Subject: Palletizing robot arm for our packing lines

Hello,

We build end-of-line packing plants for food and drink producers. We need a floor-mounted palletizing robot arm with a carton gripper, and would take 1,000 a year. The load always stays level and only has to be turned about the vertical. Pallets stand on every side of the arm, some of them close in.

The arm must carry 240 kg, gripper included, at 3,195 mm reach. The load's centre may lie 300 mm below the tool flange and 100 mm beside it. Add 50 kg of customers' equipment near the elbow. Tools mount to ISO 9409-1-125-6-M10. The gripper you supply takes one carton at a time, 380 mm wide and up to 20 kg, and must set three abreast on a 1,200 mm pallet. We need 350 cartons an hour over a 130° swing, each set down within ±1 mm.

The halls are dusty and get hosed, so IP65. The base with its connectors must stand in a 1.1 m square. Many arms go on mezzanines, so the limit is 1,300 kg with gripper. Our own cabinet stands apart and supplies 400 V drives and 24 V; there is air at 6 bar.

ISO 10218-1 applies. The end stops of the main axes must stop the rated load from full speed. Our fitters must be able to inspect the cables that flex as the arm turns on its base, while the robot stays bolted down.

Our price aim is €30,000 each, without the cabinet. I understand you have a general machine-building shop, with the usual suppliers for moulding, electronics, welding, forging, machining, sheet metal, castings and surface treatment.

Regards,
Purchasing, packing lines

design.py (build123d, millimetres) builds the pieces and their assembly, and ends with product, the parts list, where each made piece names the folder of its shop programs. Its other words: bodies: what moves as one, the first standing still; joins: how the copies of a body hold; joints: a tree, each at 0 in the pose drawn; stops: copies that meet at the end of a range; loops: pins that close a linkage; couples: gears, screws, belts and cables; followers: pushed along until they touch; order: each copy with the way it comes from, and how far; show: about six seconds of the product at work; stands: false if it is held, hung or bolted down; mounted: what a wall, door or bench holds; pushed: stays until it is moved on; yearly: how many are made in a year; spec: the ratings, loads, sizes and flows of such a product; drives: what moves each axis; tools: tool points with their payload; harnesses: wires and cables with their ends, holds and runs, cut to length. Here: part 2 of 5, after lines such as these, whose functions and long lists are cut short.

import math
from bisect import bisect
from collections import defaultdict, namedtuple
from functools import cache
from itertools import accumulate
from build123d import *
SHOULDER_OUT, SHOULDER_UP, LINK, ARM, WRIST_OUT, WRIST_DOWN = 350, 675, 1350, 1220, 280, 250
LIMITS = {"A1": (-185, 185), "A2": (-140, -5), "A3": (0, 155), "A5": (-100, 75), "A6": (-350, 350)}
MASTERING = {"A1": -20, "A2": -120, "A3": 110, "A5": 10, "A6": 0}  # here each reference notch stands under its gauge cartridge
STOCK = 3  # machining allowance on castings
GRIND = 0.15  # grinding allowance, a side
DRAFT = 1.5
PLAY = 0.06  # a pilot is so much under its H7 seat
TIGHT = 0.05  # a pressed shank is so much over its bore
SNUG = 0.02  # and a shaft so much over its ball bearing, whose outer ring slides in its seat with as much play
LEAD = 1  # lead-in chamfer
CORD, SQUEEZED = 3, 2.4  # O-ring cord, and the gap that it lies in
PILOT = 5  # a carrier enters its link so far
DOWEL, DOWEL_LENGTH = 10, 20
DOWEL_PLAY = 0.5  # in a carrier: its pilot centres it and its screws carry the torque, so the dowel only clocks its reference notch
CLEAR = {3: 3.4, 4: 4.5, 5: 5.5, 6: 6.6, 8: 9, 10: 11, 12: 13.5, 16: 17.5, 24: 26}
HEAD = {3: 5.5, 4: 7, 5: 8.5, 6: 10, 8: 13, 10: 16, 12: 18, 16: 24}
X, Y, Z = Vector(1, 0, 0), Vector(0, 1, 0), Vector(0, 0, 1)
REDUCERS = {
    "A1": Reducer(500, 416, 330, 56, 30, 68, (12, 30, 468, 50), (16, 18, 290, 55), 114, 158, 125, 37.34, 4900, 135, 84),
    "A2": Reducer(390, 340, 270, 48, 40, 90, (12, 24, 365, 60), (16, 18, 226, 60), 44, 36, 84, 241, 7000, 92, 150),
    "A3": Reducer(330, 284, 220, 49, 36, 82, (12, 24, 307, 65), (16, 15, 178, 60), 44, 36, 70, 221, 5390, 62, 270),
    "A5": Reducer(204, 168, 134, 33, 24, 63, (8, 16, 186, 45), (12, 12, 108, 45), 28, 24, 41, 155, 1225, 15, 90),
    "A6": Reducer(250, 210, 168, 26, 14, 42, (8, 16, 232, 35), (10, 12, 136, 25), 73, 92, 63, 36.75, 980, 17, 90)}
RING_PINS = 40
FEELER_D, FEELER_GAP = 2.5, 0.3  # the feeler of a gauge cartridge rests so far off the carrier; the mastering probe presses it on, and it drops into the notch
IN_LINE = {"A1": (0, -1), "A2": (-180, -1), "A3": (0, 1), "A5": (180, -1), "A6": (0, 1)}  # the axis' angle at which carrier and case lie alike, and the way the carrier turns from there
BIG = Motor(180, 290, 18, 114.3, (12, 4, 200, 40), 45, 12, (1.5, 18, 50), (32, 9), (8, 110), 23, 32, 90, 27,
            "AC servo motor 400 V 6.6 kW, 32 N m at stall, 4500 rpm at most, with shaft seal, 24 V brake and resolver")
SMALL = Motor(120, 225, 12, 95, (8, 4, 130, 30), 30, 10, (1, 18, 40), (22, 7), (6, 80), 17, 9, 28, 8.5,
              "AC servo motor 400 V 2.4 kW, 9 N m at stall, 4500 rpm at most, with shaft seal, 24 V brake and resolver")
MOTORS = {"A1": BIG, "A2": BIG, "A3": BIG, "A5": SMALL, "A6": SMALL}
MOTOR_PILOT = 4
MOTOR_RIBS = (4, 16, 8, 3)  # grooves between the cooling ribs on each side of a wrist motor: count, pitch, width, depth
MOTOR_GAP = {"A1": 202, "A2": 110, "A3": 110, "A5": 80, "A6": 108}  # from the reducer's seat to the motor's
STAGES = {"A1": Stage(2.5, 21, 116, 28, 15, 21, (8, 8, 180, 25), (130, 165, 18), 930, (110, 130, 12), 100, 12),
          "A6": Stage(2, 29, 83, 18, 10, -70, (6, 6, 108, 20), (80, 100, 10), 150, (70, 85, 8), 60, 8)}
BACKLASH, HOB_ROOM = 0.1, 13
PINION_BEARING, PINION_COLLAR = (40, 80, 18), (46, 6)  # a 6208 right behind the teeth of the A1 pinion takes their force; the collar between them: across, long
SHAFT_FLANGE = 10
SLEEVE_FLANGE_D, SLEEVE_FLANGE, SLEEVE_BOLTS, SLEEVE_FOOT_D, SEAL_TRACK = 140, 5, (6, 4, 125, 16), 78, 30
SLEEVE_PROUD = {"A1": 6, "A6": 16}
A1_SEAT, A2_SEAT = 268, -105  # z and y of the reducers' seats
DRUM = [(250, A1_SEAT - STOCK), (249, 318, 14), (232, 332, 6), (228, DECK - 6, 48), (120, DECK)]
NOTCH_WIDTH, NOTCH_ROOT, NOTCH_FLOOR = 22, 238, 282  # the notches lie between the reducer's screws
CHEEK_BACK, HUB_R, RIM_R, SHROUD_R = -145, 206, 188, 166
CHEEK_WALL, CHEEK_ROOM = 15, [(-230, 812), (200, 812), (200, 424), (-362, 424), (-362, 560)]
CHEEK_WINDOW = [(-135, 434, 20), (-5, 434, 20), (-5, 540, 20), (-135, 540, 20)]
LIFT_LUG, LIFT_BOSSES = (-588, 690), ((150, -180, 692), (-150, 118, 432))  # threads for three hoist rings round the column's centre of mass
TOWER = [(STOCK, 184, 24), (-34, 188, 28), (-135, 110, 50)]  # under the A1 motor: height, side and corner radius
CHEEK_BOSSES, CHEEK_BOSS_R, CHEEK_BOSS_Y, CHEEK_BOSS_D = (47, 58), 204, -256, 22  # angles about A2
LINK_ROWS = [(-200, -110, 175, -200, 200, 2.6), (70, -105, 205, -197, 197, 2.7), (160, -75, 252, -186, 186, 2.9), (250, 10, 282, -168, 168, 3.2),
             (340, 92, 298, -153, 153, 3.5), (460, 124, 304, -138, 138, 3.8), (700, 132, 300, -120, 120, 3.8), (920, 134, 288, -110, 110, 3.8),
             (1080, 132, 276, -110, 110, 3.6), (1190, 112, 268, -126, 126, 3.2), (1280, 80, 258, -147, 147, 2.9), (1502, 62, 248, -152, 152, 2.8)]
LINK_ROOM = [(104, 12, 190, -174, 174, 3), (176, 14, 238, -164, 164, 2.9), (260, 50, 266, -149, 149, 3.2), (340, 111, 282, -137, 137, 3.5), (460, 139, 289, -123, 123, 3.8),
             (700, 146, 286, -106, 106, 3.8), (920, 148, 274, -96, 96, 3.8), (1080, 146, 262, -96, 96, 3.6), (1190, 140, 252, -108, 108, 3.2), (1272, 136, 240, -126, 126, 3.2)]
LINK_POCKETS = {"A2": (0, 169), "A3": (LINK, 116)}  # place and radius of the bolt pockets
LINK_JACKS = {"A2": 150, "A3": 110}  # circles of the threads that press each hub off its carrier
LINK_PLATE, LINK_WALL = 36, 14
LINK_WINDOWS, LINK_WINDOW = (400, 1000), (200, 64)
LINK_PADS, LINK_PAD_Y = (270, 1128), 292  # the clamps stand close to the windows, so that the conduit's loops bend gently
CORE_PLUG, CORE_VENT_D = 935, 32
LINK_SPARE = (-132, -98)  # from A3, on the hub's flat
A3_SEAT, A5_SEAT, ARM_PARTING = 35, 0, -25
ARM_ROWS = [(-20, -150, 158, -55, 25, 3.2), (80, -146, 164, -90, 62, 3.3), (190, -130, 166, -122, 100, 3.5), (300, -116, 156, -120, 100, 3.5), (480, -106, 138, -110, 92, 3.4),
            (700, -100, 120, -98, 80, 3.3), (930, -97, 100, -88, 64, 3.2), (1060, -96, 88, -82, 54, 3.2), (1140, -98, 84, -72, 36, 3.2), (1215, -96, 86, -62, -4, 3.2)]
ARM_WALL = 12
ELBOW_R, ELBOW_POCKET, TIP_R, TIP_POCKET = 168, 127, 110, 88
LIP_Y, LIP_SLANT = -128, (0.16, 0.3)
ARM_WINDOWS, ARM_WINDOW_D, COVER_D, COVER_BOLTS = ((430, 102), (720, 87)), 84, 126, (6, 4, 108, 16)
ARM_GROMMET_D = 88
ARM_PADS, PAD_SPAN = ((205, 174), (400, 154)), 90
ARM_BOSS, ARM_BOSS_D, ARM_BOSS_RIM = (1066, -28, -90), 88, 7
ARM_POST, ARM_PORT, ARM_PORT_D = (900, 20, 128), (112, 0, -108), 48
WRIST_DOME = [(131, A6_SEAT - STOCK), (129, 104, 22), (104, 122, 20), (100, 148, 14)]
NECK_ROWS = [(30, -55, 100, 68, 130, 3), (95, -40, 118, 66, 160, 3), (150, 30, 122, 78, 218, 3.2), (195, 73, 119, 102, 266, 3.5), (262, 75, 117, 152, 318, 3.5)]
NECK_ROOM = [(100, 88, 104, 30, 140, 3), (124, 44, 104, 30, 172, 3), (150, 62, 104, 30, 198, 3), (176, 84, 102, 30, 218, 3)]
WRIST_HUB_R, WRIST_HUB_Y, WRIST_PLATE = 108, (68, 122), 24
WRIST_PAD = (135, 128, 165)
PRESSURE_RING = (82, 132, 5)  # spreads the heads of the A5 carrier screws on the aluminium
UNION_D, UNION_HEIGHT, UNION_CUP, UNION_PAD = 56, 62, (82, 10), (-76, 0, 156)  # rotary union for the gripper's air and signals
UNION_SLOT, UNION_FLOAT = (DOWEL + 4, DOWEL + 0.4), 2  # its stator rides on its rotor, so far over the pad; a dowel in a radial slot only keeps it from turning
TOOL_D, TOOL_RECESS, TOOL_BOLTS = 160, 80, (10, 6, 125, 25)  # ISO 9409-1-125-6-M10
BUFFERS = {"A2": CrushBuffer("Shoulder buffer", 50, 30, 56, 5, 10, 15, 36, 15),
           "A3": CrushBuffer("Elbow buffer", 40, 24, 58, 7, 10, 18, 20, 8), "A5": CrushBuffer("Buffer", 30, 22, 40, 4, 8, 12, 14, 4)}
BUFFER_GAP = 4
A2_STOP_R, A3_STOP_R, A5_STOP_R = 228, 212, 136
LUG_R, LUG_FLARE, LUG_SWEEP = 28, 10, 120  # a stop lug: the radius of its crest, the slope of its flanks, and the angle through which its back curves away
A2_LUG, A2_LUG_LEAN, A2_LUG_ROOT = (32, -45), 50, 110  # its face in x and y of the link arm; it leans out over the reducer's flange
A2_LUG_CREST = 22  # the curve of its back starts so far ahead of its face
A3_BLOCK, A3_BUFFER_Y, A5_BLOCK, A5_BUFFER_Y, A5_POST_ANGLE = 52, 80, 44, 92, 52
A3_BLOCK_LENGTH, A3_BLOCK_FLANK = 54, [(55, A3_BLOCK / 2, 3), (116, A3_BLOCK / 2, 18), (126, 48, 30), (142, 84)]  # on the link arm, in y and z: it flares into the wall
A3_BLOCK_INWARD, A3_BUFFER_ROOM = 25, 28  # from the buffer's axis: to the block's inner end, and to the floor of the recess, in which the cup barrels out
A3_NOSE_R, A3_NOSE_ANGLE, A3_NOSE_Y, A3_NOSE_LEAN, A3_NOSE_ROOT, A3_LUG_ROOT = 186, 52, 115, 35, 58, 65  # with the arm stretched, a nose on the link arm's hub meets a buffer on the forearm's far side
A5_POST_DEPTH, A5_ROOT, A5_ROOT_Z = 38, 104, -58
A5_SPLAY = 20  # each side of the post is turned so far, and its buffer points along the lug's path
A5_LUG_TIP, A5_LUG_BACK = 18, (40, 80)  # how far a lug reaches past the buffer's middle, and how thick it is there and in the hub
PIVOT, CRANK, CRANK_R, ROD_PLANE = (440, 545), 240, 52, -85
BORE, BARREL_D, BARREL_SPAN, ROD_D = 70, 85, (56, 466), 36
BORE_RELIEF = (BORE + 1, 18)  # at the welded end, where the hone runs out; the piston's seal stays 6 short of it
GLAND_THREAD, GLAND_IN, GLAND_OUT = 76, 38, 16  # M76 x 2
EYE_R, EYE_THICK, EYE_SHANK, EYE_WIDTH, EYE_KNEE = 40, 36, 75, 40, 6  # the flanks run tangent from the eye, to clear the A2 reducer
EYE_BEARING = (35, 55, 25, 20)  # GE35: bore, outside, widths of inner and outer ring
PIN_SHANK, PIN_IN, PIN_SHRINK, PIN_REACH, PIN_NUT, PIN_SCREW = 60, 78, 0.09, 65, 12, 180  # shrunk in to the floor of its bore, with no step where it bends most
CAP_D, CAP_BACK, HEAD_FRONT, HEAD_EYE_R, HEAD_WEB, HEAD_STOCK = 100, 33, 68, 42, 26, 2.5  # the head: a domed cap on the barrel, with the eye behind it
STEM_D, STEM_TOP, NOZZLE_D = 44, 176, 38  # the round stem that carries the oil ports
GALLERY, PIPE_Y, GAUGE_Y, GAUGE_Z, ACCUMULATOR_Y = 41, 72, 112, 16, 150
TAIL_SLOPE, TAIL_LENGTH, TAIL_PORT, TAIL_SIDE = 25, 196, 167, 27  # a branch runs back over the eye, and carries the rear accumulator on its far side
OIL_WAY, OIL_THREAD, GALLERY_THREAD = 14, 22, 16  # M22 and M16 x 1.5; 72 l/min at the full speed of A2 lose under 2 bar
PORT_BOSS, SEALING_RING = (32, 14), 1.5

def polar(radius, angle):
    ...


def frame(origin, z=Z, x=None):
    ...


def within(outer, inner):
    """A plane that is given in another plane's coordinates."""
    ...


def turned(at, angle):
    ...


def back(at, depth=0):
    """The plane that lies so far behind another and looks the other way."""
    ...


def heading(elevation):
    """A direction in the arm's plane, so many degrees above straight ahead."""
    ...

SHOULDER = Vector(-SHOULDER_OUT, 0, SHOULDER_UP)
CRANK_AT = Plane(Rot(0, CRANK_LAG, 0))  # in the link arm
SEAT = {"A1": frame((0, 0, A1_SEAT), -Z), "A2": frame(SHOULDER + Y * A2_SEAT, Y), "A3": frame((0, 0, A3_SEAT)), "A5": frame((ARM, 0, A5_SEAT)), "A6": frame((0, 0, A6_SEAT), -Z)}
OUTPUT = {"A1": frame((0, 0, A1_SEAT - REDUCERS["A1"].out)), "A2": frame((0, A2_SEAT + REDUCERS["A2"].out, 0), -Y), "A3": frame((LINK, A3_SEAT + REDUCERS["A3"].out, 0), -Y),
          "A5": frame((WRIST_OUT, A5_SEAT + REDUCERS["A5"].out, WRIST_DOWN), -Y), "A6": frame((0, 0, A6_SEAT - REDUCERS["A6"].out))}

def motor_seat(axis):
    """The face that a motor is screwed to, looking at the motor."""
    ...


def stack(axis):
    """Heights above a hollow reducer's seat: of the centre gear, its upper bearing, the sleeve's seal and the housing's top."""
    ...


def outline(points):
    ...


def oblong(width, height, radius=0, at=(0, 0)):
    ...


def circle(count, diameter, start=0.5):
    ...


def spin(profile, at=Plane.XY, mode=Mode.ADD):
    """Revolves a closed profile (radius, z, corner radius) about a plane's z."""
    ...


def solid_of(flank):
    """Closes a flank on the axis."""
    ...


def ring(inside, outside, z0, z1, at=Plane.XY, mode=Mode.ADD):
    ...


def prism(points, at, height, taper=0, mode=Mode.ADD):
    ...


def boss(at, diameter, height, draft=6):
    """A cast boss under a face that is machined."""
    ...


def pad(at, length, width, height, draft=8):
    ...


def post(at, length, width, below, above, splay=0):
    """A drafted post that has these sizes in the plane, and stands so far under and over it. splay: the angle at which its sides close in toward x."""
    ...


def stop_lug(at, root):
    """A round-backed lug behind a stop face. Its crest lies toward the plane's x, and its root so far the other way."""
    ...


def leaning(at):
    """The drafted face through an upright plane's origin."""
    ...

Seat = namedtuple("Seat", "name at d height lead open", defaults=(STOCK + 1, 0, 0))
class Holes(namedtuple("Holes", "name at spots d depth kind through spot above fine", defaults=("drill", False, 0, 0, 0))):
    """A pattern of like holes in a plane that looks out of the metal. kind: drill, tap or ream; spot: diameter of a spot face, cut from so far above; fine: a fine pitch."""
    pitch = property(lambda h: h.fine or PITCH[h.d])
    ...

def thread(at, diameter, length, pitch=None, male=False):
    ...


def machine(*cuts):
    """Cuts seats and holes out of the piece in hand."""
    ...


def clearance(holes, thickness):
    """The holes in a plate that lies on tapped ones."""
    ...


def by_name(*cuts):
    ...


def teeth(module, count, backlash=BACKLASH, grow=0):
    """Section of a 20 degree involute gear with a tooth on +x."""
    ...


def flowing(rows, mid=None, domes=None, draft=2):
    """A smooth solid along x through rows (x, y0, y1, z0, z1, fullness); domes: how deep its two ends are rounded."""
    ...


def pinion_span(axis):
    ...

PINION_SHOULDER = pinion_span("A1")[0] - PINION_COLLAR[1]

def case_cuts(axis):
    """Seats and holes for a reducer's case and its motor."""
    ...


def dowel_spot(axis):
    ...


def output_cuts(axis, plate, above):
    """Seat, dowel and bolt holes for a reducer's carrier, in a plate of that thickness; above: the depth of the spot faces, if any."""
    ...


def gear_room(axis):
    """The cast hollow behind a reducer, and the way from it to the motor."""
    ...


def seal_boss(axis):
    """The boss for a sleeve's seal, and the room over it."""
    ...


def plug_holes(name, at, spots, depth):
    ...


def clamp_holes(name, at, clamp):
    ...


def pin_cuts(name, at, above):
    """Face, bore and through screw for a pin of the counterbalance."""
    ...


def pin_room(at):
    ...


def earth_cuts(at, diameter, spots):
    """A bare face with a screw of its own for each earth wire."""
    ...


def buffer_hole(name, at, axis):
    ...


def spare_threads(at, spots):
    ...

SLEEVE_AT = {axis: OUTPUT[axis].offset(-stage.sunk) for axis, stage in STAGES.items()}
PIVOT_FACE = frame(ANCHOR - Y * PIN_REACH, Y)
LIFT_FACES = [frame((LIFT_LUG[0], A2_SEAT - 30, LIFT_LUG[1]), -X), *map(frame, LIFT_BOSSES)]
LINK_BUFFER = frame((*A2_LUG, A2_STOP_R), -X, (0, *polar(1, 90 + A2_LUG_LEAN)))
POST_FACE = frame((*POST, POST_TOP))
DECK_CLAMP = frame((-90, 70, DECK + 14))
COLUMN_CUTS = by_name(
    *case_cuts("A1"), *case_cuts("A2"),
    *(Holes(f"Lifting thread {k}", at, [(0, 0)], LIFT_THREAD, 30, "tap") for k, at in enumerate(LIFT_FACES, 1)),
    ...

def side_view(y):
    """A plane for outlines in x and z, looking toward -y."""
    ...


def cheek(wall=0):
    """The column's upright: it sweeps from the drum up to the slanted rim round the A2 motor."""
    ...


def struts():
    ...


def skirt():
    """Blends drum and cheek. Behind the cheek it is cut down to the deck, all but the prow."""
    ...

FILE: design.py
@cache
def column_body():
    with BuildPart() as column:
        spin(solid_of(DRUM))
        notch = Solid.extrude(frame((0, 0, NOTCH_FLOOR)) * outline(oblong(40, NOTCH_WIDTH, 9, (NOTCH_ROOT + 20, 0))), Z * 60)
        with PolarLocations(0, REDUCERS["A1"].case_bolts[1]):
            add(notch, mode=Mode.SUBTRACT)
        add(skirt())
        add(cheek())
        spin(solid_of([(HUB_R - 9, STOCK), (HUB_R - 6, CHEEK_BACK - A2_SEAT - 10)]), SEAT["A2"])
        add(struts())
        spin(solid_of([(CRANK_R - 2, STOCK), (CRANK_R, -20), (CRANK_R - 6, -PIN_IN - 15, 6)]), PIVOT_FACE)
        x, z = LIFT_LUG
        prism([(x + 48, z - 46), (x, z - 28, 8), (x, z + 28, 8), (x + 53, z + 54)], side_view(A2_SEAT - 8), 44)  # lifting lug
        for at in LIFT_FACES[1:]:
            spin(solid_of([(22, 0, 2), (25, -48)]), at)
        for at in COLUMN_CUTS["Spare threads"].planes():
            spin(solid_of([(CHEEK_BOSS_D / 2, 0, 2), (CHEEK_BOSS_D / 2 + 3, CHEEK_BOSS_Y - CHEEK_BACK)]), at)
        seat = motor_seat("A1")
        loft([seat.offset(z) * outline(oblong(side, side, radius)) for z, side, radius in TOWER], ruled=True)
        seal_boss("A1")
        pad(POST_FACE, 70, 36, 140, draft=3)
        pad(DECK_CLAMP, 58, 38, 24)
    return column.part


@cache
def cheek_room():
    with BuildPart() as room:
        prism(CHEEK_ROOM, side_view(CHEEK_BACK - CHEEK_WALL), 200)
        ring(0, 2 * (SHROUD_R + CHEEK_WALL + 3), -300, 0, SEAT["A2"], Mode.SUBTRACT)
        add(cheek(CHEEK_WALL), mode=Mode.INTERSECT)
        prism(CHEEK_WINDOW, side_view(CHEEK_BACK + 1), 20)
    return room.part


def cable_way():
    """From the cheek's hollow into the shroud, for the A2 cables"""
    return Solid.make_cylinder(26, 100, frame(SHOULDER - Y * 238, heading(212)).offset(140))


@cache
def column_rooms():
    with BuildPart() as rooms:
        add(cheek_room())
        gear_room("A1")
        spin(solid_of([(30, -24), (68, -27, 12), (64, -53, 10), (30, -56)]), motor_seat("A1"))
        pin_room(PIVOT_FACE)
        gear_room("A2")
        add(cable_way())
        seat = round(1.38 * BIG.side) / 2
        spin([(0, STOCK), (seat - 3, STOCK), (seat, -5), (SHROUD_R, -5, 14), (SHROUD_R + 5, 160), (0, 160)], motor_seat("A2"))
    return rooms.part


def make_rotating_column():
    with BuildPart() as column:
        add(column_body())
        add(column_rooms(), mode=Mode.SUBTRACT)
        machine(*COLUMN_CUTS.values())
    return column.part


# ================================================================ link arm
CRANK_FACE = within(CRANK_AT, frame((0, ROD_PLANE + PIN_REACH, -CRANK), -Y))
LINK_CLAMPS = [frame((x, LINK_PAD_Y, 0), Y, Z) for x in LINK_PADS]
LINK_EARTH = frame((205, 280, 70), Y)
LINK_NOSE = within(turned(frame((LINK, 0, 0), Y), A3_NOSE_ANGLE), frame((A3_NOSE_R - 10, 0, A3_NOSE_Y), -Y, heading(180 + A3_NOSE_LEAN)))
PLUG_FACE = frame((CORE_PLUG, 136, 0), -Y)
LINK_CUTS = by_name(
    *(Seat(f"{axis} hub face", OUTPUT[axis].offset(PILOT), REDUCERS[axis].carrier_d + 34) for axis in LINK_POCKETS),
    *output_cuts("A2", LINK_PLATE, 8), *output_cuts("A3", LINK_PLATE, 8),
    *(Holes(f"{axis} jacking screws", OUTPUT[axis], circle(4, across), 10, LINK_PLATE + STOCK, "tap", True) for axis, across in LINK_JACKS.items()),
    *pin_cuts("Crank", CRANK_FACE, 8), buffer_hole("Buffer", LINK_BUFFER, "A2"),
    *(cut for k, at in enumerate(LINK_CLAMPS, 1) for cut in (Seat(f"Clamp pad {k}", at, 92, 8), clamp_holes(f"Clamp screws {k}", at, "Link clamp"))),
    *earth_cuts(LINK_EARTH, 34, [(0, 0)]), spare_threads(OUTPUT["A3"].offset(-7), [LINK_SPARE]),
    Holes("Core vent", PLUG_FACE, [(0, 0)], CORE_VENT_D, 20, through=True, spot=CORE_VENT_D + 12, above=5))


def link_lugs():
    """The lug of the shoulder's buffer and the nose at the elbow; each is hollowed where it stands over its reducer."""
    for axis, at, crest, root, over in (("A2", LINK_BUFFER, A2_LUG_CREST, A2_LUG_ROOT, REDUCERS["A2"].flange_d), ("A3", LINK_NOSE, 0, A3_NOSE_ROOT, REDUCERS["A3"].body_d)):
        with BuildPart() as lug:
            stop_lug(at.offset(crest), root)
            split(bisect_by=at, keep=Keep.BOTTOM)
            spin(solid_of([(REDUCERS[axis].body_d / 2 + 4, -7), (over / 2 + 5, 34), (over / 2 + 5, 80)]), OUTPUT[axis], Mode.SUBTRACT)
        yield lug.part


@cache
def link_body():
    with BuildPart() as link:
        add(flowing(LINK_ROWS, 0, (-LINK_ROWS[0][0], LINK_ROWS[-1][0] - LINK)))
        for axis in LINK_POCKETS:
            prism(oblong(700, 500), OUTPUT[axis].offset(-7), 200, mode=Mode.SUBTRACT)
            boss(OUTPUT[axis].offset(PILOT), REDUCERS[axis].carrier_d + 26, 16, draft=20)
        prism([(-CRANK_R, -150), *((x, -CRANK - CRANK_R, CRANK_R - 1) for x in (-CRANK_R, CRANK_R)), (100, -150)], within(CRANK_AT, side_view(76)), 80)  # crank of the counterbalance
        boss(CRANK_FACE, 2 * CRANK_R - 4, 24, draft=2)
        boss(LINK_EARTH, 24, 22)
        add(list(link_lugs()))
        prism(A3_BLOCK_FLANK + [(y, -z, *rest) for y, z, *rest in A3_BLOCK_FLANK[::-1]], frame((LINK - A3_STOP_R + A3_BLOCK_INWARD, 0, 0), -X), A3_BLOCK_LENGTH)  # stop of A3
        for at in LINK_CLAMPS:
            pad(at, 78, 38, 26)
    return link.part

@cache
def link_rooms():
    with BuildPart() as rooms:
        add(flowing(LINK_ROOM, 0))
        for axis, (_, radius) in LINK_POCKETS.items():
            ring(0, 2 * (radius + LINK_WALL), -300, 0, OUTPUT[axis], Mode.SUBTRACT)
        pin_room(CRANK_FACE)
        for x in LINK_WINDOWS:
            prism(oblong(*LINK_WINDOW, 30), frame((x, 240, 0), Y), 130)
        for axis, (_, radius) in LINK_POCKETS.items():
            spin(solid_of([(radius - 3, STOCK, 8 if axis == "A3" else 25), (radius, 260)]), back(OUTPUT[axis], LINK_PLATE))
    return rooms.part


def make_link_arm():
    with BuildPart() as link:
        add(link_body())
        add(link_rooms(), mode=Mode.SUBTRACT)
        machine(*LINK_CUTS.values())
    return link.part


# ================================================================ forearm
def beside(radius, angle, offset, z):
    """The plane that stands so far to the side of a ray from the origin, and looks back at it."""
    ray, across = Vector(*polar(1, angle)), Vector(*polar(1, angle + 90))
    return frame(Z * z + ray * radius + across * offset, across * -offset, Z)


A3_REACH = A3_BLOCK / 2 + BUFFER_GAP + BUFFERS["A3"].height
A3_BUFFERS = [leaning(beside(A3_NOSE_R, A3_NOSE_ANGLE + LIMITS["A3"][0], -BUFFER_GAP - BUFFERS["A3"].height, A3_NOSE_Y)), leaning(beside(A3_STOP_R, LIMITS["A3"][1] - 180, A3_REACH, A3_BUFFER_Y))]
A5_POST = turned(frame((ARM, 0, 0)), -A5_POST_ANGLE)
A5_SIDES = [frame((-A5_STOP_R, side * A5_BLOCK / 2, A5_BUFFER_Y), polar(1, side * (90 - A5_SPLAY))) for side in (-1, 1)]
A5_BUFFERS = [within(A5_POST, leaning(at)) for at in A5_SIDES]
A5_HEAD = A5_BLOCK + A5_POST_DEPTH * math.tan(math.radians(A5_SPLAY))  # the post's width on its outer side
BUFFER_SEATS = {"A3": A3_BUFFERS, "A5": A5_BUFFERS}
CABLE_MOUTH, COVER_FACE = (frame((x, 10, z)) for x, z in ARM_WINDOWS)
LOAD_FACES = [frame((x, y, ARM_PARTING), Y, Z) for x, y in ARM_PADS]
ARM_CLAMP = frame(ARM_POST, Z, Y)
ARM_CUTS = by_name(
    *case_cuts("A3"), *case_cuts("A5"),
    plug_holes("A3 oil plugs", motor_seat("A3"), [(0, 106), (0, -106)], 39),
    plug_holes("A5 oil plugs", motor_seat("A5"), [(0, 68), (0, -68)], 29),
    plug_holes("Core vent", frame(ARM_BOSS, -Z), [(0, 0)], 30),
    Seat("Cable mouth", CABLE_MOUTH.offset(-30), ARM_GROMMET_D, 30, LEAD, ARM_WINDOW_D - 4),
    Seat("Cover face", COVER_FACE, COVER_D + 10, open=ARM_WINDOW_D - 4), Holes("Cover screws", COVER_FACE, circle(*COVER_BOLTS[1:3]), 6, 14, "tap"),
    *(cut for k, at in enumerate(LOAD_FACES, 1) for cut in (Seat(f"Load pad {k}", at, 140), Holes(f"Load screws {k}", at, circle(2, PAD_SPAN, 0), 12, 23, "tap"))),
    Seat("Clamp pad", ARM_CLAMP, 80), clamp_holes("Clamp screws", ARM_CLAMP, "Branch clamp"),
    *(buffer_hole(f"{axis} buffer {k}", at, axis) for axis, seats in BUFFER_SEATS.items() for k, at in enumerate(seats, 1)))


def stop_recess(wall=0):
    """Where the link arm's stop swings in toward its buffer."""
    at, ray = A3_BUFFERS[1], Vector(*polar(1, LIMITS["A3"][1] - 180))
    below = A3_BUFFER_ROOM
    root = at.origin + at.z_dir * (below * math.tan(math.radians(DRAFT)) - 3 * wall)
    sweep = [root - ray * 90, root + ray * (below + 10 + wall), *(Vector(*polar(A3_STOP_R + below + 16 + wall, angle)) for angle in (-30, -50, -80))]
    prism([(p.X, p.Y) for p in sweep], frame((0, 0, A3_BUFFER_Y - below - wall)), 100, -DRAFT, Mode.SUBTRACT)


def flange_recess(axis, radius):
    spin(solid_of([(radius, -4, 4), (radius + 5, 114)]), SEAT[axis], Mode.SUBTRACT)


def a5_post():
    """The post for the A5 buffers flares into a root that grows out of the tip's boss and the arm's back"""
    def wedge(outer, inner, narrow, wide):
        return [(outer, narrow / 2, 8), (outer, -narrow / 2, 8), (inner, -wide / 2, 4), (inner, wide / 2, 4)]

    at, half = within(A5_POST, frame((-A5_STOP_R, 0, 0))), A5_POST_DEPTH / 2
    post(at.offset(A5_BUFFER_Y), A5_POST_DEPTH, A5_BLOCK, A5_BUFFER_Y - 50, half, A5_SPLAY)
    flare = ((ARM_PARTING, 4.5, A5_ROOT), (5, 3.5, A5_ROOT - 4), (64, 1.5, A5_BLOCK))
    loft([at.offset(z) * outline(wedge(-half - more, half + more, A5_HEAD + 2 + 2 * more, wide)) for z, more, wide in flare], ruled=True)
    for side, height in ((at.offset(ARM_PARTING), -4 - ARM_PARTING), (back(at, -ARM_PARTING), ARM_PARTING - A5_ROOT_Z)):
        prism(wedge(-half - 5, half + 48, A5_HEAD + 13, A5_ROOT + 48), side, height, 4)


@cache
def arm_body():
    with BuildPart() as arm:
        spin(solid_of([(ELBOW_R - 2, A3_SEAT + STOCK), (ELBOW_R, ARM_PARTING), (ELBOW_R - 3, -80, 150), (ELBOW_POCKET + 18, -195)]))
        split(bisect_by=frame((0, 0, LIP_Y), (-LIP_SLANT[0], -LIP_SLANT[1], 1)), keep=Keep.TOP)
        with BuildPart():
            add(flowing(ARM_ROWS, ARM_PARTING))
            stop_lug(A3_BUFFERS[0], A3_LUG_ROOT)
            # recesses on the far side for the reducers' flanges and the link arm's stop
            flange_recess("A3", ELBOW_R + 5)
            flange_recess("A5", TIP_R + 4)
            post(within(turned(Plane.XY, LIMITS["A3"][1] - 180), frame((A3_STOP_R, A3_REACH + 16, A3_BUFFER_Y))), 2 * LUG_R, 40, 10, LUG_R - 1)
            stop_recess()
        spin(solid_of([(TIP_R - 3, A5_SEAT + STOCK), (TIP_R, ARM_PARTING), (TIP_R - 6, -102, 8)]), frame((ARM, 0, 0)))
        spin(solid_of([(ARM_BOSS_D / 2 - 21, 0, 3), (ARM_BOSS_D / 2 - 17, ARM_BOSS_RIM, 3), (ARM_BOSS_D / 2 - 5, ARM_BOSS_RIM, 8), (ARM_BOSS_D / 2 + 6, -30)]), frame(ARM_BOSS, -Z))
        for axis, radius in (("A3", ELBOW_POCKET), ("A5", TIP_POCKET)):
            spin(solid_of([(radius, STOCK, 2), (radius + 6, 150)]), motor_seat(axis), Mode.SUBTRACT)
        a5_post()
        boss(COVER_FACE, COVER_D + 4, 24, draft=15)
        spin(solid_of([(ARM_WINDOW_D / 2 + 12, 0, 6), (ARM_WINDOW_D / 2 + 18, -20)]), CABLE_MOUTH)
        for at in LOAD_FACES:
            pad(at, PAD_SPAN + 32, 44, 34, draft=6)
        pad(ARM_CLAMP, 56, 36, 72)
    return arm.part


@cache
def arm_hollow():
    with BuildPart() as hollow:
        rows = [(x, y0 + ARM_WALL, y1 - ARM_WALL - 14 * (x < 500), z0 + ARM_WALL, z1 - ARM_WALL, n) for x, y0, y1, z0, z1, n in ARM_ROWS[1:9]]
        add(flowing([(rows[0][0] + 25, *rows[0][1:]), *rows[1:]], ARM_PARTING))
        spin(solid_of([(150, -200), (150, -58), (169, -38), (169, -22), (191, -16), (195, 100)]), SEAT["A3"], Mode.SUBTRACT)
        spin(solid_of([(102, -120), (102, -18), (127, -16), (131, 100)]), SEAT["A5"], Mode.SUBTRACT)
        stop_recess(ARM_WALL)
        for at in (CABLE_MOUTH, COVER_FACE):
            spin(solid_of([(ARM_WINDOW_D / 2 + 1, -40), (ARM_WINDOW_D / 2 - 2, 60)]), at)
    return hollow.part


def arm_port():
    """The way from the hollow to the A3 motor's sockets."""
    return Solid.make_cylinder(ARM_PORT_D / 2, 95, frame(ARM_PORT, (8, 0, 7)))


@cache
def arm_gear_rooms():
    with BuildPart() as rooms:
        gear_room("A3")
        gear_room("A5")
    return rooms.part


def make_forearm():
    with BuildPart() as arm:
        add(arm_body())
        add([arm_hollow(), arm_port(), arm_gear_rooms()], mode=Mode.SUBTRACT)
        machine(*ARM_CUTS.values())
    return arm.part


# ================================================================ swing frame
WRIST_CLAMP = frame(WRIST_PAD, Y, Z)
WRIST_CUTS = by_name(
    *case_cuts("A6"), Seat("A5 hub face", OUTPUT["A5"].offset(PILOT), REDUCERS["A5"].carrier_d + 30), *output_cuts("A5", WRIST_PLATE, 0),
    Seat("Screw face", back(OUTPUT["A5"], WRIST_PLATE), PRESSURE_RING[1] + 2),
    plug_holes("A6 oil plugs", frame((0, 0, WRIST_DOME[-1][1])), [polar(72, 150), polar(72, 215)], 14),
    Seat("Union pad", frame(UNION_PAD), 36), Holes("Union dowel", frame(UNION_PAD), [(0, 0)], DOWEL, DOWEL_LENGTH / 2, "ream"),
    Seat("Clamp pad", WRIST_CLAMP, 72), clamp_holes("Clamp screws", WRIST_CLAMP, "Branch clamp"))


@cache
def wrist_body():
    hub, (inner, outer) = frame((WRIST_OUT, 0, WRIST_DOWN), Y), WRIST_HUB_Y
    with BuildPart() as wrist:
        spin(solid_of(WRIST_DOME))
        add(flowing(NECK_ROWS))
        spin(solid_of([(WRIST_HUB_R, inner, 6), (WRIST_HUB_R - 2, outer, 14)]), hub)
        boss(OUTPUT["A5"].offset(PILOT), REDUCERS["A5"].carrier_d + 22, 12, draft=20)
        seat = round(1.38 * SMALL.side) / 2 - 3
        spin(solid_of([(seat - 1, STOCK), (seat + 1, -48, 40), (30, -92, 20)]), motor_seat("A6"))
        seal_boss("A6")
        radius, seat_offset, _ = Vector(A5_STOP_R, A5_BLOCK / 2).rotate(Axis.Z, -A5_SPLAY)
        tip, reach = radius + A5_LUG_TIP, seat_offset + BUFFERS["A5"].height + BUFFER_GAP
        for limit, side in zip(LIMITS["A5"], (1, -1)):  # stop lugs
            lug = [(90, side * reach), (tip, side * reach, 3), (tip, side * (reach + A5_LUG_BACK[0]), 32), (10, side * (reach + A5_LUG_BACK[1]))]
            prism(lug, turned(back(hub, -A5_BUFFER_Y - 18), A5_POST_ANGLE - limit + side * A5_SPLAY), 36)
        pad(WRIST_CLAMP, 56, 36, 40)
        boss(frame(UNION_PAD), 22, 12)
        spin(solid_of([(72, STOCK, 5), (78, 50)]), back(OUTPUT["A5"], WRIST_PLATE), Mode.SUBTRACT)
    return wrist.part


@cache
def wrist_room():
    with BuildPart() as room:
        gear_room("A6")
        add(flowing(NECK_ROOM, 40))
    return room.part


def make_swing_frame():
    with BuildPart() as wrist:
        add(wrist_body())
        add(wrist_room(), mode=Mode.SUBTRACT)
        machine(*WRIST_CUTS.values())
    return wrist.part


# ================================================================ bought: servo motors, in their parts
def motor_stations(m):
    """From the flange back: front bearing, stator's two ends, brake, rear bearing, resolver."""
    return [-round(m.length * share) for share in (0.1, 0.17, 0.6, 0.65, 0.8, 0.88)]


def motor_face(m, less=0):
    """Square with cut corners that are fluted for the screws."""
    face = outline(oblong(m.side - 4 - less, m.side - 4 - less)) & (Rot(0, 0, 45) * outline(oblong(1.13 * m.side - less, 1.13 * m.side - less)))
    return (face - [Pos(*p) * Face(Wire.make_circle(HEAD[m.bolts[0]] / 2 + 5)) for p in circle(4, m.bolts[2] + 4)]).face()


def motor_sockets(m, angle):
    """Feet of the power and the resolver socket on the motor's +x side; they swivel to point along their x."""
    return [turned(frame((m.side / 2 - 2, side * m.side * 0.15, -0.8 * m.length), X, Z), angle) for side in (1, -1)]


@cache
def make_motor_housing(m):
    bearing, front, rear, brake, tail, resolver = motor_stations(m)
    bore, hollow = m.shaft_d * 0.8, m.side * 0.42
    with BuildPart() as housing:
        extrude(outline(oblong(m.side, m.side)) & (Rot(0, 0, 45) * outline(oblong(m.bolts[2] + 3 * m.bolts[0] - 4, m.bolts[2] + 3 * m.bolts[0] - 4))), m.plate, dir=-Z)
        for end, less in ((-rear + 8, 0), (-rear + 11, 4), (m.length - 14, 0)):  # stator case, seam, brake and resolver cap
            start = -housing.part.bounding_box().min.Z
            extrude(Pos(0, 0, -start) * motor_face(m, less), end - start, dir=-Z)
        if m is SMALL:
            count, pitch, width, depth = MOTOR_RIBS
            with Locations((0, 0, (front + rear) / 2)), PolarLocations(m.side / 2 - 2, 4), GridLocations(0, pitch, 1, count):
                Box(2 * depth, width, front - rear, mode=Mode.SUBTRACT)
        spin(solid_of([(m.side, 0), (m.side, 14 - m.length + m.side * 0.4), (m.side * 0.46, 14 - m.length)]), mode=Mode.INTERSECT)
        spin(solid_of([(m.side * 0.3, 14 - m.length), (m.side * 0.28, -m.length, 4)]))
        spin(solid_of([((m.pilot_d - PLAY) / 2, 0), ((m.pilot_d - PLAY) / 2, MOTOR_PILOT - 0.5), (m.pilot_d / 2 - 0.5, MOTOR_PILOT)]))
        shaft = m.shaft_d / 2 + 0.3
        spin(solid_of([(shaft, MOTOR_PILOT), (shaft, bearing + 14), (bore, bearing + 14), (bore, bearing), (hollow, bearing), (hollow, tail + 10), (bore, tail + 10),
                       (bore, resolver - 8)]), mode=Mode.SUBTRACT)
        machine(Holes("Screws", Plane.XY, circle(4, m.bolts[2]), CLEAR[m.bolts[0]], m.plate, through=True))
    return housing.part


@cache
def make_stator(m):
    _, front, rear, *_ = motor_stations(m)
    bore, outside, head = m.side * 0.25, m.side * 0.42, m.length * 0.04
    with BuildPart() as stator:
        spin([(bore, rear), (bore + 3, rear - head, 3), (outside - 7, rear - head, 3), (outside - 5, rear), (outside, rear),
              (outside, front), (outside - 5, front), (outside - 7, front + head, 3), (bore + 3, front + head, 3), (bore, front)])
    return stator.part


def draw_hole(m):
    return Holes("Draw screw", frame((0, 0, m.stub - m.spline[2])), [(0, 0)], m.draw[0], 20, "tap")


@cache
def make_rotor(m):
    _, front, rear, _, tail, resolver = motor_stations(m)
    shaft, magnets = m.shaft_d / 2 - 0.02, m.side * 0.25 - 0.8
    with BuildPart() as rotor:
        spin(solid_of([(shaft - 1, m.stub), (shaft, m.stub - 1), (shaft, front), (magnets, front), (magnets, rear), (shaft, rear), (shaft, tail - 5), (shaft / 2, tail - 5), (shaft / 2, resolver - 7)]))
        extrude(draw_hole(m).at * teeth(*m.spline[:2], backlash=0, grow=0.15 * m.spline[0]), m.spline[2], mode=Mode.SUBTRACT)
        machine(draw_hole(m), Seat("Centring", frame((0, 0, m.stub - m.centring[1] - 1)), m.centring[0], m.centring[1] + 1, 0.8))
    return rotor.part


@cache
def make_brake(m):
    _, _, _, brake, tail, _ = motor_stations(m)
    with BuildPart() as magnet:
        ring(m.shaft_d + 1, m.side * 0.7, tail + 10, brake)
        ring(m.side * 0.5, m.side * 0.7, brake - 7, brake - 5, mode=Mode.SUBTRACT)  # armature gap
    return magnet.part


@cache
def make_ring(inside, outside, width):
    """A bearing ring, resolver, washer or lip seal."""
    with BuildPart() as plain:
        ring(inside, outside, 0, width)
    return plain.part


def make_motor_bearing(m):
    return make_ring(m.shaft_d, 1.6 * m.shaft_d, 14)


def make_resolver(m):
    return make_ring(m.shaft_d / 2 + 0.6, 1.6 * m.shaft_d, 14)


SOCKET_RISE, SOCKET_REACH = 20, 30


@cache
def make_socket(diameter):
    with BuildPart() as socket:
        spin(solid_of([(diameter / 2 + 2, 0), (diameter / 2 + 2, SOCKET_RISE + diameter / 2 + 2, 5)]))
        ring(0, diameter, 0, SOCKET_REACH, frame((0, 0, SOCKET_RISE), X))
    return socket.part


# ================================================================ bought: cycloidal reducers, in their parts
def pin_ring(r):
    """Radius of the ring of pins, radius of a pin, and the cranks' throw."""
    radius = r.seat_d / 2 - 2
    return radius, round(0.03 * radius, 1), round(0.014 * radius, 1)


def clocking(axis, angle):
    """How far the carrier is turned in its case at this angle of the axis."""
    alike, way = IN_LINE[axis]
    return way * (angle - alike)


def on_case(r, angle, z):
    ray = Vector(*polar(1, angle))
    return frame(ray * (r.body_d / 2 - 1) + Z * z, ray, Z)


def gauge_at(r, further=0):
    return on_case(r, r.gauge_angle + further, r.gauge)


def gauge_hole(r):
    return Holes("Gauge cartridge", gauge_at(r), [(0, 0)], 6, (r.body_d - r.seat_d) / 2, "tap", True, 12, 2)


def case_ports(axis):
    """An upright reducer also has a drain, at the bottom of its oil between the lower bearing and the seal; the others drain by the lower plug beside their motor."""
    r = REDUCERS[axis]
    at = on_case(r, r.gauge_angle + 180, r.drain)
    drain = [Holes("Drain plug", at, [(0, 0)], 8, 5, "tap", True, 13, 2, 1), Holes("Drain", at, [(0, 0)], 4, gauge_hole(r).depth, through=True)]
    return by_name(gauge_hole(r), *drain * (axis in STAGES))


def gauge_reach(r):
    """From a gauge cartridge's seat to the tip of its feeler."""
    return (r.body_d - r.carrier_d) / 2 - 1 - FEELER_GAP


def make_gauge_cartridge(r):
    tip, feeler = -gauge_reach(r), FEELER_D / 2
    with BuildPart() as cartridge:
        add(make_threaded(6, gauge_hole(r).depth - 1, 10, 6, 10, 12))
        spin([(0, tip), (feeler, tip + feeler), (feeler, tip + 8), (2.3, tip + 8), (2.3, 0), (0, 0)])  # the feeler in its guide
    return cartridge.part


def make_drain_plug():
    with BuildPart() as plug:
        spin(solid_of([(4, -4.5), (4, 0), (6, 0), (6, 3.5), (5.5, 4)]))
        prism(hexagon(4), Plane.XY, 4, mode=Mode.SUBTRACT)
    return plug.part


def make_reducer_case(axis):
    r = REDUCERS[axis]
    (low, high), (pins, pin, _) = r.discs, pin_ring(r)
    body, seat = (r.body_d - PLAY) / 2, r.seat_d / 2
    with BuildPart() as case:
        spin([(seat, -r.spigot), (body - 0.5, -r.spigot), (body, 0.5 - r.spigot), (body, 0), (r.flange_d / 2, 0), (r.flange_d / 2, r.flange - 1), (r.flange_d / 2 - 1, r.flange),
              (body, r.flange), (body, r.rim), (seat, r.rim), (seat, high), (pins, high), (pins, low), (seat, low)])
        with Locations((0, 0, (low + high) / 2)), PolarLocations(pins, RING_PINS):
            Cylinder(pin, high - low)
        machine(Holes("Screws", frame((0, 0, r.flange)), circle(*r.case_bolts[1:3]), CLEAR[r.case_bolts[0]], r.flange, through=True), *case_ports(axis).values())
    return case.part


def carrier_holes(axis):
    r = REDUCERS[axis]
    return Holes("Screws", frame((0, 0, r.out)), circle(*r.out_bolts[1:3]), r.out_bolts[0], 1.5 * r.out_bolts[0] + 3, "tap")


def make_carrier(axis):
    r = REDUCERS[axis]
    (low, high), outside, post = r.discs, (r.carrier_d - PLAY) / 2, 0.075 * r.body_d - 2 * pin_ring(r)[2]
    with BuildPart() as carrier:
        ring(r.bore, 2 * outside, -r.spigot, low)
        spin([(r.bore / 2, high), (outside, high), (outside, r.out - 0.5), (outside - 0.5, r.out), (r.bore / 2, r.out)])
        with Locations((0, 0, (low + high) / 2)), PolarLocations(r.crank_r, 3, 60):
            Cylinder(post, high - low)
        with Locations((0, 0, (high + 4 - r.spigot) / 2)), PolarLocations(r.crank_r, 3):
            Cylinder(0.045 * r.body_d, high + 4 + r.spigot, mode=Mode.SUBTRACT)
        if axis in STAGES:
            ring(0, STAGES[axis].bearing[1], -r.spigot, STAGES[axis].bearing[2] - r.spigot, mode=Mode.SUBTRACT)
            ring(0, STAGES[axis].bearing[1] - 8, -r.spigot, STAGES[axis].bearing[2] + 1 - r.spigot, mode=Mode.SUBTRACT)
        spin([(0, 0), (2, 0), (0, -2)], gauge_at(r, -clocking(axis, MASTERING[axis])).offset(outside - r.body_d / 2 + 1.2), Mode.SUBTRACT)  # reference notch
        machine(carrier_holes(axis), Holes("Dowel", frame((0, 0, r.out)), dowel_spot(axis), DOWEL + DOWEL_PLAY, DOWEL_LENGTH / 2 + 1))
    return carrier.part


def disc_thickness(r):
    return (r.discs[1] - r.discs[0]) / 2 - 0.4


def make_cycloid_disc(r):
    pins, pin, throw = pin_ring(r)
    lobes, points = RING_PINS - 1, []
    for k in range(6 * lobes):
        angle = 60 * k / lobes
        path = Vector(*polar(pins, angle)) - Vector(*polar(throw, RING_PINS * angle))
        normal = (Vector(*polar(pins, angle)) - Vector(*polar(throw * RING_PINS, RING_PINS * angle))).normalized()
        points.append(path - normal * (pin + 0.25))
    with BuildPart() as disc:
        extrude(Face(Wire([Edge.make_spline(points, periodic=True)])), disc_thickness(r), dir=Z)
        with PolarLocations(r.crank_r, 6):
            Cylinder(0.075 * r.body_d, r.length, mode=Mode.SUBTRACT)
        Cylinder(r.bore / 2 + 2 * throw, r.length, mode=Mode.SUBTRACT)
    return disc.part


def make_crankshaft(r):
    """With its spur gear, and its two eccentrics in their roller bearings."""
    (low, high), throw = r.discs, pin_ring(r)[2]
    with BuildPart() as crank:
        ring(0, 0.09 * r.body_d, r.spur[0], high + 4)
        ring(0, 2 * r.crank_r - r.sun_d - 1, *r.spur)
        for side, z in ((1, low + 0.2), (-1, (low + high) / 2 + 0.2)):
            ring(0, 0.15 * r.body_d - 0.04, z, z + disc_thickness(r), frame((side * throw, 0, 0)))
    return crank.part


def make_main_bearing(r):
    inner, outer = r.carrier_d / 2, r.seat_d / 2
    third = (outer - inner) / 3
    with BuildPart() as bearing:
        ring(r.carrier_d, r.seat_d, 0, r.race)
        for z in (0, r.race - 1.5):
            ring(2 * (inner + third), 2 * (outer - third), z, z + 1.5, mode=Mode.SUBTRACT)
    return bearing.part


def make_output_seal(r):
    return make_lip_seal(r.carrier_d, r.seat_d, r.seal[1] - r.seal[0])


def make_input_bearing(sizes):
    bore, outside, width = sizes
    return make_ring(bore + PLAY, outside, width)


def make_gear_bearing(sizes, inner):
    bore, outside, width = sizes
    pitch, ball = (bore + outside) / 2, (outside - bore) / 4
    with BuildPart() as race:
        ring(*((bore, pitch) if inner else (pitch + PLAY, outside)), 0, width)
        with Locations((0, 0, width / 2)):
            Torus(pitch / 2, (ball if inner else ball + PLAY) / 2, mode=Mode.ADD if inner else Mode.SUBTRACT)
    return race.part


def spline_span(m):
    return draw_hole(m).at.origin.Z + 1, m.stub - m.centring[1] - HOB_ROOM


def shank_flank(m, stock=0):
    """The end of a pinion that sits in the motor's shaft: spline, run-out and centring, up to the shoulder that the draw screw pulls home."""
    (bottom, top), spline, neck, centring = spline_span(m), m.spline[0] * (m.spline[1] + 2) / 2, neck_d(m) / 2, m.centring[0] / 2 - 0.01 + stock
    return [(spline - 0.8, bottom), (spline, bottom + 0.8), (spline, top - 2 * (spline - neck)), (neck, top), (neck, top + HOB_ROOM, 2), (centring - 0.8, top + HOB_ROOM),
            (centring, top + HOB_ROOM + 0.8), (centring, m.stub)]


def cut_teeth(module, count, start, end):
    """Takes the gaps out of a turned blank."""
    extrude(frame((0, 0, start)) * (outline(disc(module * (count + 4))) - teeth(module, count, grow=-0.005)), end - start, dir=Z, mode=Mode.SUBTRACT)


def draw_seat(m):
    """Where the head of the draw screw bears."""
    return draw_hole(m).at.origin.Z + m.draw[1] - {8: 18, 6: 11}[m.draw[0]]


def neck_d(m):
    return m.spline[0] * (m.spline[1] - 3)


def body_d(m):
    return m.centring[0] + 7


def draw_bore(m, end):
    return Holes("Draw screw", frame((0, 0, draw_seat(m))), [(0, 0)], CLEAR[m.draw[0]], draw_seat(m) - spline_span(m)[0], through=True, spot=HEAD[m.draw[0]] + 0.5, above=end - draw_seat(m))


def make_input_gear(axis):
    r, m = REDUCERS[axis], MOTORS[axis]
    start, end = MOTOR_GAP[axis] + r.spur[0] - 2, MOTOR_GAP[axis] + r.spur[1]
    with BuildPart() as gear:
        spin(solid_of([*shank_flank(m), (body_d(m) / 2, m.stub), (body_d(m) / 2, start - 6), (r.sun_d / 2, start), (r.sun_d / 2, end)]))
        cut_teeth(*m.spline[:2], *spline_span(m))
        machine(draw_bore(m, end))
    return gear.part


def gear_holes(axis):
    size, count, across, _ = STAGES[axis].bolts
    return Holes("Gear screws", frame((0, 0, stack(axis)[0])), circle(count, across), size, SHAFT_FLANGE, "tap", True)


def make_input_shaft(axis):
    """The hollow sun of a reducer with a passage; z counts up from the reducer's seat."""
    r, stage, (gear, bearing, *_) = REDUCERS[axis], STAGES[axis], stack(axis)
    bore = stage.seal[0] + 3
    with BuildPart() as shaft:
        ring(bore, stage.bearing[0] + SNUG, r.spigot - stage.bearing[2], bearing + stage.bearing[2])
        ring(bore, stage.bearing[0] + 6, r.spigot, bearing)
        ring(bore, r.sun_d, -r.spur[1], -r.spur[0])
        ring(bore, stage.bolts[2] + 2.5 * stage.bolts[0], gear - SHAFT_FLANGE, gear)
        ring(bore, stage.hub_d - 0.04, gear, gear + stage.web)
        machine(gear_holes(axis))
    return shaft.part


# ================================================================ spur stages of A1 and A6
def pinion_flank(axis, stock=0):
    """stock: what is left on centring and bearing seat for grinding."""
    m, stage, (start, end) = MOTORS[axis], STAGES[axis], pinion_span(axis)
    body, tips = body_d(m) / 2, stage.module * (stage.pinion + 2) / 2
    shaft = [(body, start, 2)]
    if axis == "A1":
        seat, mouth, collar = (PINION_BEARING[0] + SNUG) / 2 + stock, PINION_SHOULDER - PINION_BEARING[2], PINION_COLLAR[0] / 2
        shaft = [(body, mouth - 3), (seat, mouth - 1), (seat, PINION_SHOULDER), (collar, PINION_SHOULDER), (collar, start)]
    return [*shank_flank(m, stock), (body, m.stub), *shaft, (tips, start), (tips, end - 0.8), (tips - 0.8, end)]


def make_pinion(axis):
    m, stage = MOTORS[axis], STAGES[axis]
    with BuildPart() as pinion:
        spin(solid_of(pinion_flank(axis)))
        cut_teeth(*m.spline[:2], *spline_span(m))
        cut_teeth(stage.module, stage.pinion, *pinion_span(axis))
        machine(draw_bore(m, pinion_span(axis)[1]))
    return pinion.part


def gear_recess(axis):
    return STAGES[axis].module * (STAGES[axis].wheel - 12)


def make_centre_gear(axis):
    stage = STAGES[axis]
    hub, recess = stage.hub_d / 2, gear_recess(axis) / 2
    with BuildPart() as gear:
        extrude(teeth(stage.module, stage.wheel), stage.width)
        spin(solid_of([(hub + 0.5, 0), (hub, 0.5), (hub, stage.web), (recess, stage.web, 2), (recess, stage.width)]), mode=Mode.SUBTRACT)
        machine(clearance(gear_holes(axis), stage.web)._replace(at=frame((0, 0, stage.web))))
    return gear.part


def sleeve_length(axis):
    return stack(axis)[3] + REDUCERS[axis].out + STAGES[axis].sunk + SLEEVE_PROUD[axis]

def sleeve_flanks(axis):
    """Outside and bore. The A1 sleeve is screwed to the base by a flange; the foot of the A6 sleeve is pressed into the tool flange, under the carrier."""
    outside, bore, length = STAGES[axis].seal[0] / 2, STAGES[axis].passage / 2, sleeve_length(axis)
    foot, height = ((SLEEVE_FLANGE_D - PLAY) / 2, SLEEVE_FLANGE) if axis == "A1" else (SLEEVE_FOOT_D / 2 + 0.04, STAGES[axis].sunk - 0.1)
    land, land_end, track = REDUCERS[axis].bore / 2 - 0.1, STAGES[axis].sunk + 20, length - SEAL_TRACK
    return ([(foot - 0.5, 0), (foot, 0.5), (foot, height), (land, height), (land, land_end), (outside + GRIND, land_end + 4), (outside + GRIND, track), (outside, track), (outside, length - 3), (outside - 1, length)],
            [(bore + 2, 0), (bore, 2), (bore, length - 2), (bore + 2, length)])


def sleeve_groove(axis):
    """For the O-ring that keeps the oil from running out between sleeve and carrier."""
    return STAGES[axis].sunk + 8, 4, REDUCERS[axis].bore - 2 * SQUEEZED


SLEEVE_HOLES = Holes("Screws", frame((0, 0, SLEEVE_FLANGE)), circle(*SLEEVE_BOLTS[1:3]), CLEAR[6], SLEEVE_FLANGE, through=True)


def make_cable_sleeve(axis):
    outside, bore = sleeve_flanks(axis)
    with BuildPart() as sleeve:
        spin(outside + bore[::-1])
        groove(sleeve_groove(axis), REDUCERS[axis].bore)
        if axis == "A1":
            machine(SLEEVE_HOLES)
    return sleeve.part


UNION_AT = SLEEVE_AT["A6"].offset(sleeve_length("A6"))
UNION_STUB, UNION_BLOCK = 16, (36, 54, 22)
UNION_BEARINGS = (42, 14, 40)
UNION_PORTS = {"rotor": (0, 11, -UNION_STUB), "stator": (UNION_PAD[0] - 8, 16, UNION_PAD[2] + UNION_BLOCK[2] - UNION_AT.origin.Z)}
UNION_GRUBS = [Holes("Set screw", frame((*polar(UNION_CUP[0] / 2, angle), -UNION_CUP[1] / 2), polar(1, angle)), [(0, 0)], 5, (UNION_CUP[0] - STAGES["A6"].seal[0]) / 2 + 0.2, "tap", True)
               for angle in (125, 215)]


def make_union_rotor():
    """Its cup sits on the end of the A6 sleeve, and its ports look down the bore."""
    (cup, depth), sleeve = UNION_CUP, (STAGES["A6"].seal[0] + PLAY) / 2
    with BuildPart() as rotor:
        spin(solid_of([(22, -UNION_STUB), (22, 0), (sleeve, 0), (sleeve, 0.5 - depth), (sleeve + 0.5, -depth), (cup / 2, -depth), (cup / 2, 5, 2), (15, 5), (15, UNION_HEIGHT - 12)]))
        ring(0, *UNION_BEARINGS)
        machine(*UNION_GRUBS)
    return rotor.part


def make_union_stator():
    """An arm leads to the block with its ports, which floats over the dowel in the swing frame."""
    foot, (length, width, height), middle = Vector(UNION_PAD) - UNION_AT.origin, UNION_BLOCK, UNION_PORTS["stator"][0] + 2
    with BuildPart() as stator:
        spin(solid_of([(UNION_D / 2, 5.1), (UNION_D / 2, UNION_HEIGHT, 3)]))
        prism(oblong(length, width, 5, (middle, 0)), frame(Z * (foot.Z + UNION_FLOAT)), height - UNION_FLOAT)
        prism([(0, 9), (0, 23), (foot.X + 8, 23, 14), (foot.X + 8, -6), (foot.X + 24, -6, 5), (foot.X + 24, 9, 3)], side_view(8), 16)
        ring(0, 30 + PLAY, 0, UNION_HEIGHT - 11.9, mode=Mode.SUBTRACT)
        ring(0, *(size + more for size, more in zip(UNION_BEARINGS, (PLAY, -0.1, 0.1))), mode=Mode.SUBTRACT)
        prism(oblong(*UNION_SLOT, 4), frame(foot), DOWEL_LENGTH / 2 + UNION_FLOAT, mode=Mode.SUBTRACT)
    return stator.part


def make_set_screw():
    with BuildPart() as screw:
        spin(solid_of([(1.7, -6), (2.5, -5.2), (2.5, 0)]))
        prism(hexagon(2.5), frame((0, 0, -3)), 3, mode=Mode.SUBTRACT)
    return screw.part


TOOL_SEAT, TOOL_PLATE = OUTPUT["A6"].origin.Z, 9.5
TOOL_TOP, TOOL_RIM = TOOL_SEAT + PILOT, REDUCERS["A6"].carrier_d / 2 + 6
TOOL_OUTSIDE = [(TOOL_D / 2 - 1, 0), (TOOL_D / 2 - 0.02, 1), (TOOL_D / 2 - 0.02, 9), (TOOL_RIM, 13), (TOOL_RIM, TOOL_TOP - 1), (TOOL_RIM - 1, TOOL_TOP)]
SLEEVE_SEAT, SLEEVE_FLOOR = SLEEVE_FOOT_D / 2, SLEEVE_AT["A6"].origin.Z
TOOL_BORE = [(TOOL_RECESS / 2 + 1, 0), (TOOL_RECESS / 2, 1), (TOOL_RECESS / 2, 6), (32, 6), (32, SLEEVE_FLOOR), (SLEEVE_SEAT, SLEEVE_FLOOR), (SLEEVE_SEAT, TOOL_SEAT - 0.5),
             (SLEEVE_SEAT + 0.5, TOOL_SEAT), (TOOL_RIM - 6, TOOL_SEAT), (TOOL_RIM - 6, TOOL_TOP - LEAD), (TOOL_RIM - 6 + LEAD, TOOL_TOP)]
TOOL_CUTS = by_name(*output_cuts("A6", TOOL_PLATE, TOOL_SEAT - TOOL_PLATE)[1:],
                    Holes("Tool screws", frame((0, 0, 0), -Z), circle(*TOOL_BOLTS[1:3]), 10, TOOL_SEAT, "tap", True),
                    Holes("Tool dowel", frame((0, 0, 0), -Z), [(-TOOL_BOLTS[2] / 2, 0)], DOWEL, DOWEL_LENGTH / 2, "ream"))


def make_tool_flange():
    with BuildPart() as flange:
        spin(TOOL_OUTSIDE + TOOL_BORE[::-1])
        machine(*TOOL_CUTS.values())
    return flange.part


# ================================================================ counterbalance
def port(name, at, diameter, pitch, depth, reach):
    """A tapped oil port and the drilling that leads on from it."""
    return Holes(name, at, [(0, 0)], diameter, depth, "tap", fine=pitch), Holes(f"{name} drilling", at, [(0, 0)], OIL_WAY if diameter == OIL_THREAD else 6, reach)


def eye_cuts(thickness):
    """The seat of a spherical plain bearing about x, with a shoulder toward +x."""
    _, outside, _, width = EYE_BEARING
    return [Seat("Bearing seat", frame((width / 2, 0, 0), -X), outside - TIGHT, (thickness + width) / 2, LEAD), Seat("Shoulder", frame((EYE_THICK / 2 + 0.5, 0, 0), -X), outside - 5, EYE_THICK / 2)]


STEM_AT = frame((0, 0, GALLERY), Y)
TAIL_AT = frame((0, PIPE_Y, GALLERY), (0, *polar(1, 270 - TAIL_SLOPE)))
# Each port: its face, the boss that it lies on, its thread and how deep that is, and how far its drilling goes
HEAD_PORTS = {"Front accumulator": (frame((0, ACCUMULATOR_Y, HEAD_FRONT)), NOZZLE_D, OIL_THREAD, 15, HEAD_FRONT - GALLERY),
              "Pipe": (frame((0, PIPE_Y, HEAD_FRONT)), NOZZLE_D, OIL_THREAD, 15, HEAD_FRONT - GALLERY),
              "Gauge": (frame((0, GAUGE_Y, GAUGE_Z), -Z), 24, 12, 11, GALLERY - GAUGE_Z),
              "Rear accumulator": (within(TAIL_AT, frame((-TAIL_SIDE, 0, TAIL_PORT), -X)), NOZZLE_D, OIL_THREAD, 15, TAIL_SIDE)}
GALLERY_ENDS = {"Bursting disc": (STEM_AT.offset(STEM_TOP), STEM_TOP - PIPE_Y + 6), "Filling valve": (TAIL_AT.offset(TAIL_LENGTH), TAIL_LENGTH)}
EYE_FACES = [frame(X * (side * EYE_THICK / 2), X * side) for side in (1, -1)]
BREATHER_AT = frame((0, 2 - HEAD_EYE_R, GALLERY + 3), -Y)
HEAD_CUTS = by_name(
    Seat("Cap face", frame((0, 0, HEAD_FRONT)), CAP_D + 4, 2 * HEAD_STOCK + 1), Seat("Barrel seat", frame((0, 0, BARREL_SPAN[0])), BARREL_D + 0.2, HEAD_FRONT - BARREL_SPAN[0], LEAD),
    *(Seat(f"Eye face {k}", at, 2 * CAP_BACK - 2) for k, at in enumerate(EYE_FACES, 1)), *eye_cuts(EYE_THICK),
    *(cut for name, (at, reach) in GALLERY_ENDS.items() for cut in (Seat(f"{name} face", at, STEM_D + 2), Holes(f"{name} gallery", at, [(0, 0)], GALLERY_THREAD - 1.5, reach),
                                                                   Holes(name, at, [(0, 0)], GALLERY_THREAD, 13, "tap", fine=1.5))),
    *(cut for name, (at, outside, size, depth, reach) in HEAD_PORTS.items() for cut in (Seat(f"{name} face", at, outside + 6), *port(name, at, size, 1.5, depth, reach))),
    Holes("Breather", BREATHER_AT, [(0, 0)], 10, 10, "tap", spot=17, above=11, fine=1), Holes("Vent", frame((0, 7 - BORE / 2, BARREL_SPAN[0])), [(0, 0)], 8, BARREL_SPAN[0] - GALLERY - 3))


@cache
def head_casting():
    def nozzle(at, diameter, length):
        """It ends in a shallow cone, so that it draws across its axis."""
        spin([(0, HEAD_STOCK + 1), (diameter / 2, HEAD_STOCK - 0.5, 4), (diameter / 2 + 1, -length, 4), (0, -length - 3)], at)

    front, side = HEAD_FRONT + HEAD_STOCK, EYE_THICK / 2 + HEAD_STOCK
    with BuildPart() as head:
        prism([(0, 4 - HEAD_EYE_R), (GALLERY + 12, -HEAD_EYE_R - 2), (GALLERY, PIPE_Y), (-50, 20)], frame((0, 0, 0), -X, Z), HEAD_WEB / 2, taper=5)
        mirror(about=Plane.YZ)
        spin(solid_of([(HEAD_EYE_R - 1, -side, 6), (HEAD_EYE_R, 0), (HEAD_EYE_R - 1, side, 6)]), Plane.YZ)
        spin([(0, front + 2), (CAP_D / 2, front + 2), (CAP_D / 2, CAP_BACK + 3, 22), (0, CAP_BACK - 2)])
        for way in (1, -1):
            split(bisect_by=frame((0, 0, front + 1), (way * math.tan(math.radians(DRAFT)), 0, 1)), keep=Keep.BOTTOM)
        nozzle(GALLERY_ENDS["Bursting disc"][0], STEM_D, STEM_TOP - 25)
        nozzle(GALLERY_ENDS["Filling valve"][0], NOZZLE_D - 4, TAIL_LENGTH)
        for at, outside, *_, reach in list(HEAD_PORTS.values())[:3]:
            nozzle(at, outside, reach)
        spin(solid_of([(NOZZLE_D / 2, HEAD_STOCK, 3), (NOZZLE_D / 2 + 5, -TAIL_SIDE), (NOZZLE_D / 2 + 3, -TAIL_SIDE - 22, 12)]), HEAD_PORTS["Rear accumulator"][0])
    return head.part


def make_cylinder_head():
    with BuildPart() as head:
        add(head_casting())
        machine(*HEAD_CUTS.values())
    return head.part


BARREL_THREAD = thread(frame((0, 0, BARREL_SPAN[1])), GLAND_THREAD, 19, 2)


def barrel_bore(threaded):
    (start, end), (wide, long) = BARREL_SPAN, BORE_RELIEF
    return [(wide / 2, start), (wide / 2, start + long), (BORE / 2, start + long + 2), (BORE / 2, end - 27),
            (GLAND_THREAD / 2 - 1, end - 23), (GLAND_THREAD / 2 - 1, end - 19), (threaded / 2, end - 19), (threaded / 2, end)]


PORT_FLAT = frame((0, BORE / 2 + 4, BARREL_SPAN[1] - GLAND_IN - OIL_WAY / 2 - 1), Y)
BARREL_CUTS = by_name(Seat("Boss seat", PORT_FLAT, PORT_BOSS[0] + 0.2, 3.6), Holes("Oil way", PORT_FLAT, [(0, 0)], OIL_WAY, 6, through=True))
BOSS_THREAD = Holes("Oil port", frame((0, 0, PORT_BOSS[1])), [(0, 0)], OIL_THREAD, PORT_BOSS[1], "tap", True, fine=1.5)


def make_barrel():
    with BuildPart() as barrel:
        spin([*((BARREL_D / 2, z) for z in BARREL_SPAN[::-1]), *barrel_bore(GLAND_THREAD)])
        machine(*BARREL_CUTS.values())
    return barrel.part


def make_port_boss():
    return make_ring(OIL_THREAD, *PORT_BOSS)


# The gland's z = 0 lies on the barrel's end. Grooves: where they start, how wide they are, and the diameter of their floor
GLAND_GROOVE, PISTON_GROOVE = (3 - GLAND_IN, 4, BORE - 2 * SQUEEZED), (-19, 8, BORE - 10)
ROD_GROOVE, WIPER_GROOVE, WIPER_MOUTH = (-2, 7, ROD_D + 8), (GLAND_OUT - 7, 5, ROD_D + 8), 41.5  # housings to ISO 5597 and ISO 6195 type A
